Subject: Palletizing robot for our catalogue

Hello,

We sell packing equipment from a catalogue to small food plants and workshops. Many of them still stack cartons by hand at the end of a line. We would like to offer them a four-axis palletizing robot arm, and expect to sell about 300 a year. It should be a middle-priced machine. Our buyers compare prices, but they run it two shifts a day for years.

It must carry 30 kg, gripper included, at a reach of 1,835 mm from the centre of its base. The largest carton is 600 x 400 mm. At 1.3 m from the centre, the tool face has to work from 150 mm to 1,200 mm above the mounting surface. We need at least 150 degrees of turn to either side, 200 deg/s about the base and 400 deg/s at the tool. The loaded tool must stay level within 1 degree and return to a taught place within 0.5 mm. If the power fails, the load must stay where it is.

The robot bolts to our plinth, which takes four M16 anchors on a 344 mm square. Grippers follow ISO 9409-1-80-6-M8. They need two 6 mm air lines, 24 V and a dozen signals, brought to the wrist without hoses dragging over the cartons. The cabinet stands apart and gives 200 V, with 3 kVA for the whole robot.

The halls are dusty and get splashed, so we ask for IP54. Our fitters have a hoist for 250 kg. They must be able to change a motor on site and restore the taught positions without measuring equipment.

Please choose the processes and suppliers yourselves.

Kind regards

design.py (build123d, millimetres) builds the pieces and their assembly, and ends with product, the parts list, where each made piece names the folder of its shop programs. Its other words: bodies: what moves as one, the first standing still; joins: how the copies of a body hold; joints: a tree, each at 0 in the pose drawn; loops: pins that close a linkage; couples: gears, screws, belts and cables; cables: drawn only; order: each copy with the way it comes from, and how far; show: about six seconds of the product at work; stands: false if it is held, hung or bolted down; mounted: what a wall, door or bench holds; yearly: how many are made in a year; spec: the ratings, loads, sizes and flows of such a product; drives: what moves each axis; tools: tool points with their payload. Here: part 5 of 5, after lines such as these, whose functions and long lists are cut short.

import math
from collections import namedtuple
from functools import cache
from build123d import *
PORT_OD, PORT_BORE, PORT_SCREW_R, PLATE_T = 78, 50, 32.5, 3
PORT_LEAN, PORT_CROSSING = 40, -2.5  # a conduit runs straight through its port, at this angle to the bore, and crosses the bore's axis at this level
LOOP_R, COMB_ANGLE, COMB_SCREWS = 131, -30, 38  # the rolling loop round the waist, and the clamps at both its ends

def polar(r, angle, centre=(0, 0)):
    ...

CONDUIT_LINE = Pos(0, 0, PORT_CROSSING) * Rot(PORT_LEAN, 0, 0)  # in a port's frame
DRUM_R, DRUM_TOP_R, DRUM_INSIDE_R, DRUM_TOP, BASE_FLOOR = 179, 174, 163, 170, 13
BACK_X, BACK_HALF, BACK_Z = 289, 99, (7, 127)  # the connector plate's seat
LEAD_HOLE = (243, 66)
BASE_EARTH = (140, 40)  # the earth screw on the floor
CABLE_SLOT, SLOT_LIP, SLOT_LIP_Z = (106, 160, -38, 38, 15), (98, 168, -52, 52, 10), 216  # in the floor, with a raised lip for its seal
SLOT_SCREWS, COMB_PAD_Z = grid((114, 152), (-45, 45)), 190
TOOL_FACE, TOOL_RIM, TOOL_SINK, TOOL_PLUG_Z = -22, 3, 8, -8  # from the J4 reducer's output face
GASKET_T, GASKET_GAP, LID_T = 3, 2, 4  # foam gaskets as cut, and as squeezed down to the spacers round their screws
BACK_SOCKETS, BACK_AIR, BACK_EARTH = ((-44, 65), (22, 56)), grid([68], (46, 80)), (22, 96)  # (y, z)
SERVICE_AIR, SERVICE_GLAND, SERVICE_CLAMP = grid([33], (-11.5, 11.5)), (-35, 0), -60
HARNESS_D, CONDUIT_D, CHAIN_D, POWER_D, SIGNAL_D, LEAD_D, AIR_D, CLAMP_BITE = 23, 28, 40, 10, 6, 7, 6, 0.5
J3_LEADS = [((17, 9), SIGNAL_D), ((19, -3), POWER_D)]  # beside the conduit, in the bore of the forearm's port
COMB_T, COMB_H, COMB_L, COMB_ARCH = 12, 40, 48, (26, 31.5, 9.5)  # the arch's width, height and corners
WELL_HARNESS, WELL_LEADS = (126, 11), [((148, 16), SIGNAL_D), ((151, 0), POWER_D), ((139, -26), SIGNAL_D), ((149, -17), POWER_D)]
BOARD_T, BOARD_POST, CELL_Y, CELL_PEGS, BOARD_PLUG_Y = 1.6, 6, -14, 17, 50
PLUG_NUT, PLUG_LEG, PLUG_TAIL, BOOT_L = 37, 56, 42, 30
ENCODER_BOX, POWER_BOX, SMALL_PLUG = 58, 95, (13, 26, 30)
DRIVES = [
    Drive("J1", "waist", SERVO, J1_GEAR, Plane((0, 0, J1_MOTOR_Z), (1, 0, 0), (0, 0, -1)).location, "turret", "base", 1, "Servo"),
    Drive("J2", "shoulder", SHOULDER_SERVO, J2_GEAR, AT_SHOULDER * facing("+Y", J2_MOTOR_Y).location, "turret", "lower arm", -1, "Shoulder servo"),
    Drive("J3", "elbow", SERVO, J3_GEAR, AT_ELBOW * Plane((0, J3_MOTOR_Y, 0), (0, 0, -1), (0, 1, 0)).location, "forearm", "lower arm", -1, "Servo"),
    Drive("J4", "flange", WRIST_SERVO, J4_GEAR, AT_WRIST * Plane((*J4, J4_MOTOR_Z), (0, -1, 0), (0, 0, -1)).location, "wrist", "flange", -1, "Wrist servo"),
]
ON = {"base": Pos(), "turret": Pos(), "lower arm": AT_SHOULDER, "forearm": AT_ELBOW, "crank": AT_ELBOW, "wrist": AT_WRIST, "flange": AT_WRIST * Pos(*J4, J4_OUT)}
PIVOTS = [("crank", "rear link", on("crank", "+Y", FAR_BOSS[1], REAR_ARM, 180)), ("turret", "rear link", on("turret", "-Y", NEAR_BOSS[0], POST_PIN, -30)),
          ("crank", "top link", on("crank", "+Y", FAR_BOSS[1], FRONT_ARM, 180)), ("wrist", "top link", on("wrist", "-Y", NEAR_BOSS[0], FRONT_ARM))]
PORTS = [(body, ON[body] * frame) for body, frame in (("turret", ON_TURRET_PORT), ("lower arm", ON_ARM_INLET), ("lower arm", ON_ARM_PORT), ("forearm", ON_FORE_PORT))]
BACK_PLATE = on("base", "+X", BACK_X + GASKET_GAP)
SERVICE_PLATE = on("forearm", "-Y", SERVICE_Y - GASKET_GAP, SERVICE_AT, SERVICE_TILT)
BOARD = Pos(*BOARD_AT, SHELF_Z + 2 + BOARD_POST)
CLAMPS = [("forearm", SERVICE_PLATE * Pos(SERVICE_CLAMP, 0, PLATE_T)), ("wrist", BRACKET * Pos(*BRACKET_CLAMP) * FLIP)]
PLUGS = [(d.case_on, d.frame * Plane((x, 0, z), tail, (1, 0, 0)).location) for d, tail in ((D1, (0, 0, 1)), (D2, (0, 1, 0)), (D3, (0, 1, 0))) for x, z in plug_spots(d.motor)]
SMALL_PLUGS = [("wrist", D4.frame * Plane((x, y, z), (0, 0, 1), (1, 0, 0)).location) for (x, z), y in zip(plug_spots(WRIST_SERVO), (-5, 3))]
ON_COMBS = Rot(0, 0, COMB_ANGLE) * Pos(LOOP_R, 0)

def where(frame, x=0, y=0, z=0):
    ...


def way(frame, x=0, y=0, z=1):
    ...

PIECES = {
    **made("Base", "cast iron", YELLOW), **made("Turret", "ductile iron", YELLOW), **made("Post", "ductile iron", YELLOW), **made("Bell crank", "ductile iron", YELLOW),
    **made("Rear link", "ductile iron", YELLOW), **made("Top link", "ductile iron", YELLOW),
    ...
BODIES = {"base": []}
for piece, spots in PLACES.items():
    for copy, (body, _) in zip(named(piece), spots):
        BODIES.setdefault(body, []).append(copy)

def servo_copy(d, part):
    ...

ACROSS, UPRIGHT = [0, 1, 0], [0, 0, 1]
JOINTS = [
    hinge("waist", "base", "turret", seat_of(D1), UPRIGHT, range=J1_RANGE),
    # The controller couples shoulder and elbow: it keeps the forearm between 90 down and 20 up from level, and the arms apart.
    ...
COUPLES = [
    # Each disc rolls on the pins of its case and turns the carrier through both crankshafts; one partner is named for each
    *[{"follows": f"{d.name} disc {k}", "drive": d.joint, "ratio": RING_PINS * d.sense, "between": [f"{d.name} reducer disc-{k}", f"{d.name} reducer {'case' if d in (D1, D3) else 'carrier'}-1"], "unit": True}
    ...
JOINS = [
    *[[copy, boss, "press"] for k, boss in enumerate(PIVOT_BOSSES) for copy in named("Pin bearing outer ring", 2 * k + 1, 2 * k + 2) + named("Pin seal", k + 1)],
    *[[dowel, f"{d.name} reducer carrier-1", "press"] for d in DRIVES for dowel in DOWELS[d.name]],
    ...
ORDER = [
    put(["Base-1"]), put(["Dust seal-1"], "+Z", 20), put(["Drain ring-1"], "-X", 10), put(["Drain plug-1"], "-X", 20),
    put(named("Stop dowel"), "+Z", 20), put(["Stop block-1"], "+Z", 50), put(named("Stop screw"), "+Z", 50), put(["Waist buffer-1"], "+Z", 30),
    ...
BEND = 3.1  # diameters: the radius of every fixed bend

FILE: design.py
# The leads and tubes in the arm harness: diameter, and place across the bundle and toward the outside of a bend
MEMBERS = {"J3 power": (POWER_D, 0, 6.5), "J4 power": (LEAD_D, -7.7, 2), "J4 encoder": (LEAD_D, 7.7, 2), "tool": (LEAD_D, 0, -2),
           "air 1": (AIR_D, -6.6, -5), "air 2": (AIR_D, 6.6, -5), "J3 encoder": (SIGNAL_D, 0, -8.5)}
SLEEVE_FROM, SLEEVE_TO, BRANCH_AT = (187, -12, 36), (-720, 4, 1243), (-420, 36, 1261)  # in the base and in the forearm
LOOP_TURNS_AT, CHAIN_LIFT, BARE_BEND_R = -130, 4, 27
SOCKET_BACK = BACK_X + GASKET_GAP - 14
LEAD_PAIR = (LEAD_D / 2, -LEAD_D / 2)


def via(body, spot, toward):
    return [body, [round(v, 3) for v in spot], [round(v, 4) for v in Vector(*toward).normalized()]]


def bent(bodies, d, *corners):
    """Straight from corner to corner, and round each on the least radius; bodies: what it moves with, or that for each corner."""
    bodies, corners = [bodies] * len(corners) if isinstance(bodies, str) else bodies, [Vector(*corner) for corner in corners]
    stops = [via(bodies[0], corners[0], corners[1] - corners[0])]
    for body, before, corner, after in zip(bodies[1:], corners, corners[1:], corners[2:]):
        come, go = (corner - before).normalized(), (after - corner).normalized()
        back, steps = BEND * d * math.tan(math.radians(come.get_angle(go) / 2)), math.ceil(come.get_angle(go) / 15)
        arc = Edge.make_tangent_arc(corner - come * back, come, corner + go * back)
        stops += [via(body, arc @ (k / steps), arc % (k / steps)) for k in range(steps + 1)]
    return stops + [via(bodies[-1], corners[-1], corners[-1] - corners[-2])]


def chained(*runs):
    """One lead from runs that each start where the last one ends."""
    return runs[0] + [stop for run in runs[1:] for stop in run[1:]]


def in_comb(place, hanging, on=0):
    """A lead in the base's clamp or the turret's, or so far on toward the well; place: outward, and from the casting."""
    return where(ON_COMBS, place[0], on, COMB_PAD_Z - place[1] if hanging else BASE_FLOOR + place[1])


def waist_loop(place):
    """From the base's clamp round the pedestal, up, and back to the turret's clamp."""
    r, low, high = LOOP_R + place[0], BASE_FLOOR + place[1] + CHAIN_LIFT, COMB_PAD_Z - place[1]
    half, run = (high - low) / 2, range(COMB_ANGLE, LOOP_TURNS_AT, -25)
    at = lambda body, angle, z, sense, climb=0: via(body, (*polar(r, angle), z), (*polar(sense, angle + 90), climb))
    turn = [polar(1, angle) for angle in range(0, 181, 15)]
    return ([at("base", angle, low - CHAIN_LIFT * (angle == COMB_ANGLE), -1) for angle in run]
            + [at("base", LOOP_TURNS_AT - math.degrees((half + 5) * v / LOOP_R), low + half * (1 - u), -(half + 5) * u * r / LOOP_R, half * v) for u, v in turn]
            + [at("turret", angle, high, 1) for angle in run[::-1]])


def at_socket(k, y, z, out=0):
    return SOCKET_BACK - out, BACK_SOCKETS[k][0] + y, BACK_SOCKETS[k][1] + z


def at_plug(k, out):
    """So far out from the end of a plug's boot."""
    return where(PLUGS[k][1], PLUG_TAIL + BOOT_L + out, 0, PLUG_LEG)


def at_port(k, out):
    """So far out along a port's conduit; the saddle lies at 69."""
    return where(PORTS[k][1] * CONDUIT_LINE, z=out)


def motor_lead(k, place, contact, in_base, under_well, in_well):
    """A lead of J1 or J2: socket, both clamps, the well's seal, plug. Each part: the straight at both its ends, and the corners between."""
    hole, d = WELL_LEADS[k]
    at_seal = lambda up: (*hole, SLOT_LIP_Z + up)
    way_of = lambda body, start, part, end: bent(body, d, start(0), start(part[0]), *part[1:-1], end(part[-1]), end(0))
    return chained(way_of("base", lambda out: at_socket(*contact, out), in_base, lambda out: in_comb(place, False, out)), waist_loop(place),
                   way_of("turret", lambda out: in_comb(place, True, out), under_well, lambda out: at_seal(-out)),
                   bent("turret", d, at_seal(0), *([at_seal(in_well[0]), *in_well[1:-1], at_plug(k, in_well[-1])] if in_well else []), at_plug(k, -BOOT_L)))


def into_sleeve(name, x, y, z):
    """From a contact or a union on the connector plate."""
    d, across, out = MEMBERS[name]
    mouth = Vector(SLEEVE_FROM) + (0, -out, across)
    return bent("base", d, (x, y, z), (x - 2.6 * d, y, z), mouth + (2.6 * d, 0, 0), mouth)


def bare_bend(across=0, out=0):
    """Behind the lower arm's upper port the sleeve is left off, and each member turns on a radius of its own"""
    frames = [PORTS[2][1] * CONDUIT_LINE * Pos(0, -BARE_BEND_R, 3) * Rot(-angle, 0, 0) * Pos(across, BARE_BEND_R + out) for angle in range(90 + PORT_LEAN, -1, -13)]
    return [via("lower arm", where(frame), way(frame)) for frame in frames]


def out_of_sleeve(name, x, y, z):
    """To the back of a fitting on the service plate."""
    d, across, out = MEMBERS[name]
    mouth, end = Vector(SLEEVE_TO) + (0, out, across), Vector(*where(SERVICE_PLATE, x, y, z))
    return bent("forearm", d, mouth, mouth - (3 * d, 0, 0), (end.X, mouth.Y + 1, end.Z), end)


def elbow_lead(k, inside, outside):
    """A lead of J3 leaves the sleeve in the forearm, and comes back out beside the conduit."""
    spot, d = J3_LEADS[k]
    at_grommet = lambda out: where(PORTS[3][1], *spot, out)
    return bent("forearm", d, BRANCH_AT, *inside[:-1], at_grommet(inside[-1]), at_grommet(outside[0]), *outside[1:-1], at_plug(4 + k, outside[-1]), at_plug(4 + k, -BOOT_L))


def wrist_lead(k, loop, rise):
    """154 lie between the two clamps, which are 143 apart at the most."""
    off, lying = LEAD_PAIR[k], (LEAD_D - CLAMP_BITE) / 2
    near, far = (lambda x: where(CLAMPS[0][1], x, off, lying)), (lambda x: where(CLAMPS[1][1], x, -off, lying))
    at_motor = lambda out: where(SMALL_PLUGS[k][1], SMALL_PLUG[2] / 2 + out, 8 - 3 * k, SMALL_PLUG[0] / 2)
    return bent(["forearm"] * 2 + ["wrist"] * 6, LEAD_D, near(SERVICE_GLAND[0] - 17 - SERVICE_CLAMP), near(loop[0]), loop[1], far(loop[2]), far(rise[0]), rise[1], at_motor(rise[2]), at_motor(0))


def backup_lead(side):
    """From the battery board's plug, through the gland, to the signal socket."""
    (x, y), plug, contact = (LEAD_HOLE[0] + 0.8 * side, LEAD_HOLE[1]), where(BOARD, 1.25 * side, BOARD_PLUG_Y, BOARD_T + 1), (1, 3 * side, 15)
    return bent("base", 1.5, plug, (*plug[:2], 149), (x, y, 149), (x, y, 90), at_socket(*contact, 12), at_socket(*contact))


def cable(d, points, finish="black rubber"):
    return {"d": d, "finish": finish, "through": points}


IN_COMB, CHAIN = (0, HARNESS_D / 2 - 0.2), (0, CHAIN_D / 2 - CHAIN_LIFT)
# The shoulder's loop is 490 long between its saddles and needs 450; the elbow's is 720 and needs 700 when the arm is stretched, and hangs lower for it
SHOULDER_LOOP = bent(["turret"] * 2 + ["lower arm"] * 3, CONDUIT_D, at_port(0, 0), at_port(0, 130), (-190, 385, 400), at_port(1, 120), at_port(1, 0))
ELBOW_LOOP = bent(["lower arm"] * 2 + ["forearm"] * 4, CONDUIT_D, at_port(2, 3), at_port(2, 116), (-288, -264, 997), (-499, -536, 1225), at_port(3, 123), at_port(3, 0))
UP_THE_ARM = chained(bent("base", HARNESS_D, SLEEVE_FROM, (144, *SLEEVE_FROM[1:]), in_comb(IN_COMB, False, 9), in_comb(IN_COMB, False)), waist_loop(IN_COMB),
                     bent("turret", HARNESS_D, in_comb(IN_COMB, True), in_comb(IN_COMB, True, 58), at_port(0, -192), at_port(0, 0)), SHOULDER_LOOP,
                     bent("lower arm", HARNESS_D, at_port(1, 0), at_port(1, -49), bare_bend()[0][1]))
ALONG_THE_FOREARM = chained(ELBOW_LOOP, bent("forearm", HARNESS_D, at_port(3, 0), at_port(3, -58), (-409, 39, 1262), (-686, *SLEEVE_TO[1:]), SLEEVE_TO))
# Rails, all from the cabinet, which holds the main breaker, the four drives with their overcurrent trips, the fused 24 V supply,
# and the two-channel stop relay that cuts the drives and lets the brakes close:
#   motor phases 200 V AC, each from its own drive: J1 and J3 10 A (30 A peak) and J2 16 A (39 A peak) on the power socket's nine 46 A contacts,
#     J4 2.8 A (8.5 A peak) on three of its 13 A contacts; earth on an 80 A contact
#   brakes 24 V DC, eight 13 A contacts: 0.8 A each on J1 to J3, 0.3 A on J4, two cores in each motor's power lead, from its drive's brake output
#   thermal protectors 24 V DC 10 mA, two 13 A contacts: two more cores in each power lead, the four in series, to the stop relay
#   encoders 5 V DC 0.15 A each and RS-485, 16 poles of the signal socket, to the drives' encoder inputs; backup 3.6 V, 0.2 mA, from the battery board
#   tool 24 V DC 2 A and 15 signals, signal socket to tool socket, from the I/O board; air 6 bar, two 6 mm tubes, union to union
# Each motor's power lead has an earth core, which earths the link that the motor is screwed to; a lead is drawn as one strand
# J1 and J2 have a power and an encoder lead each. The leads of J3, J4 and the tool and both air tubes run in one braided sleeve, the arm harness,
# which is drawn as one strand where it has its sleeve on
CABLES = [
    cable(HARNESS_D, UP_THE_ARM),
    *[cable(d, bare_bend(across, out), "blue plastic" if "air" in name else "black rubber") for name, (d, across, out) in MEMBERS.items()],
    cable(HARNESS_D, ALONG_THE_FOREARM),
    # A twisting energy chain of hinged links, bend radius 70, whose upper run carries itself, takes all five strands from clamp to clamp; its end links are screwed to both
    cable(CHAIN_D, [via("base", in_comb((0, CHAIN_D / 2), False, -COMB_T / 2), way(ON_COMBS, 0, -1, 0)), *waist_loop(CHAIN)[1:-1], via("turret", in_comb(CHAIN, True, -COMB_T), way(ON_COMBS, 0, 1, 0))], "black plastic"),
    cable(CONDUIT_D, SHOULDER_LOOP, "black plastic"),
    cable(CONDUIT_D, ELBOW_LOOP, "black plastic"),
    cable(SIGNAL_D, motor_lead(0, (-10.5, 21.5), (1, -8, 8), [8, (124, -30, 48), 9], [4, (126, -5, 179), 9], [4, (122, 22, 305), 5])),  # J1 encoder
    cable(POWER_D, motor_lead(1, (-5, 27), (0, 6, 17), [8, (133, -40, 53), 14], [27, (144, -25, 174), 12], [])),  # J1 power and brake
    cable(SIGNAL_D, motor_lead(2, (10.5, 21.5), (1, -12, 0), [10, (240, 0, 60), (178, -40, 41), 8], [13, (142, -46, 180), 12], [22, (80, -100, 232), (-20, -124, 280), (-35, -132, 356), 22])),  # J2 encoder
    cable(POWER_D, motor_lead(3, (5, 27), (0, -14, 7), [8, (153, -52, 48), 21], [22, (144, -37, 176), 11], [34, (92, -84, 250), (-10, -108, 300), 30])),  # J2 power and brake
    *[cable(MEMBERS[name][0], into_sleeve(name, *at_socket(*contact))) for name, contact in
      (("J3 power", (0, 16, -10)), ("J4 power", (0, 10, -22)), ("J4 encoder", (1, -10, -7)), ("tool", (1, -8, -14)), ("J3 encoder", (1, 2, -4)))],
    *[cable(AIR_D, into_sleeve(f"air {k + 1}", *where(BACK_PLATE, *spot, -PLATE_T - 14)), "blue plastic") for k, spot in enumerate(BACK_AIR)],
    cable(SIGNAL_D, elbow_lead(0, [(-450, 36, 1260), (-435, 4, 1230), -33], [11, (-273, -114, 1155), 23])),  # J3 encoder
    cable(POWER_D, elbow_lead(1, [(-440, 37, 1260), (-480, -30, 1225), (-410, -13, 1221), -27], [43, (-290, -87, 1164), 34])),  # J3 power and brake
    *[cable(LEAD_D, out_of_sleeve(name, SERVICE_GLAND[0], off, -9)) for name, off in zip(("J4 encoder", "J4 power"), LEAD_PAIR)],
    cable(LEAD_D, out_of_sleeve("tool", 0, 0, -14)),
    *[cable(AIR_D, out_of_sleeve(f"air {k + 1}", *spot, -17), "blue plastic") for k, spot in enumerate(SERVICE_AIR)],
    cable(LEAD_D, wrist_lead(0, [-20, (-943, -78, 1208), 49], [-17, (-1059, -57, 1185), 20])),  # J4 encoder
    cable(LEAD_D, wrist_lead(1, [-15, (-986, -82, 1156), 14], [-20, (-1067, -58, 1192), 14])),  # J4 power and brake
    cable(1.5, backup_lead(-1), "red plastic"),
    cable(1.5, backup_lead(1), "black plastic"),
    cable(4, bent("base", 4, at_socket(0, 18, 18), at_socket(0, 18, 18, 16), (SOCKET_BACK - 16, *BACK_EARTH), (BACK_X - 8, *BACK_EARTH)), "green plastic"),  # earth, to the plate's stud
    cable(4, bent("base", 4, (BACK_X - 8, *BACK_EARTH), (240, *BACK_EARTH), (*BASE_EARTH, 45), (*BASE_EARTH, BASE_FLOOR + 6)), "green plastic"),  # and on to the base
]

product = {
    "name": "Four-axis palletizing robot, 30 kg",
    "yearly": 300,
    "pieces": PIECES,
    "bodies": BODIES,
    "joins": JOINS,
    "joints": JOINTS,
    "loops": [{"between": ["rear link", "turret"], "at": where(PIVOTS[1][2]), "axis": ACROSS}, {"between": ["top link", "wrist"], "at": where(PIVOTS[3][2]), "axis": ACROSS}],
    "couples": COUPLES,
    "drives": [{"joint": d.joint, "by": [servo_copy(d, "stator"), servo_copy(d, "rotor")], "rated": rated, "peak": peak, "speed": speed, "brake": True}  # no more than motor x ratio x 0.85, nor than the reducer bears
               for d, (rated, peak, speed) in zip(DRIVES, ((650, 1800, 223), (1225, 2500, 173), (490, 1225, 300), (57, 117, 480)))],
    "tools": [{"on": "Tool flange-1", "at": where(ON["flange"], z=TOOL_FACE), "payload_kg": 30}],
    "cables": CABLES,
    "order": ORDER,
    "show": [
        {"move": {"waist": 45, "shoulder": 58, "elbow": 35}, "seconds": 1.3},
        {"move": {"shoulder": 8, "elbow": 15}, "seconds": 0.9},
        {"move": {"waist": -125, "flange": 180}, "seconds": 1.5},
        {"move": {"shoulder": 32, "elbow": -28}, "seconds": 0.9},
        {"move": {"shoulder": -15, "elbow": -12}, "seconds": 0.8},
        {"move": {"waist": 0, "shoulder": 0, "elbow": 0, "flange": 0}, "seconds": 1.2},
    ],
    "stands": False,
    "mounted": ["Base-1"],
    "spec": {"grams": 220000, "volts": 200, "watts": 3000, "ip": 54, "mates": [["Tool flange-1", "PCD 80"]],
             "loads": [{"on": "Tool flange-1", "newtons": 295, "way": [0, 0, -1], "at": where(ON["flange"], z=TOOL_FACE)}]},
}
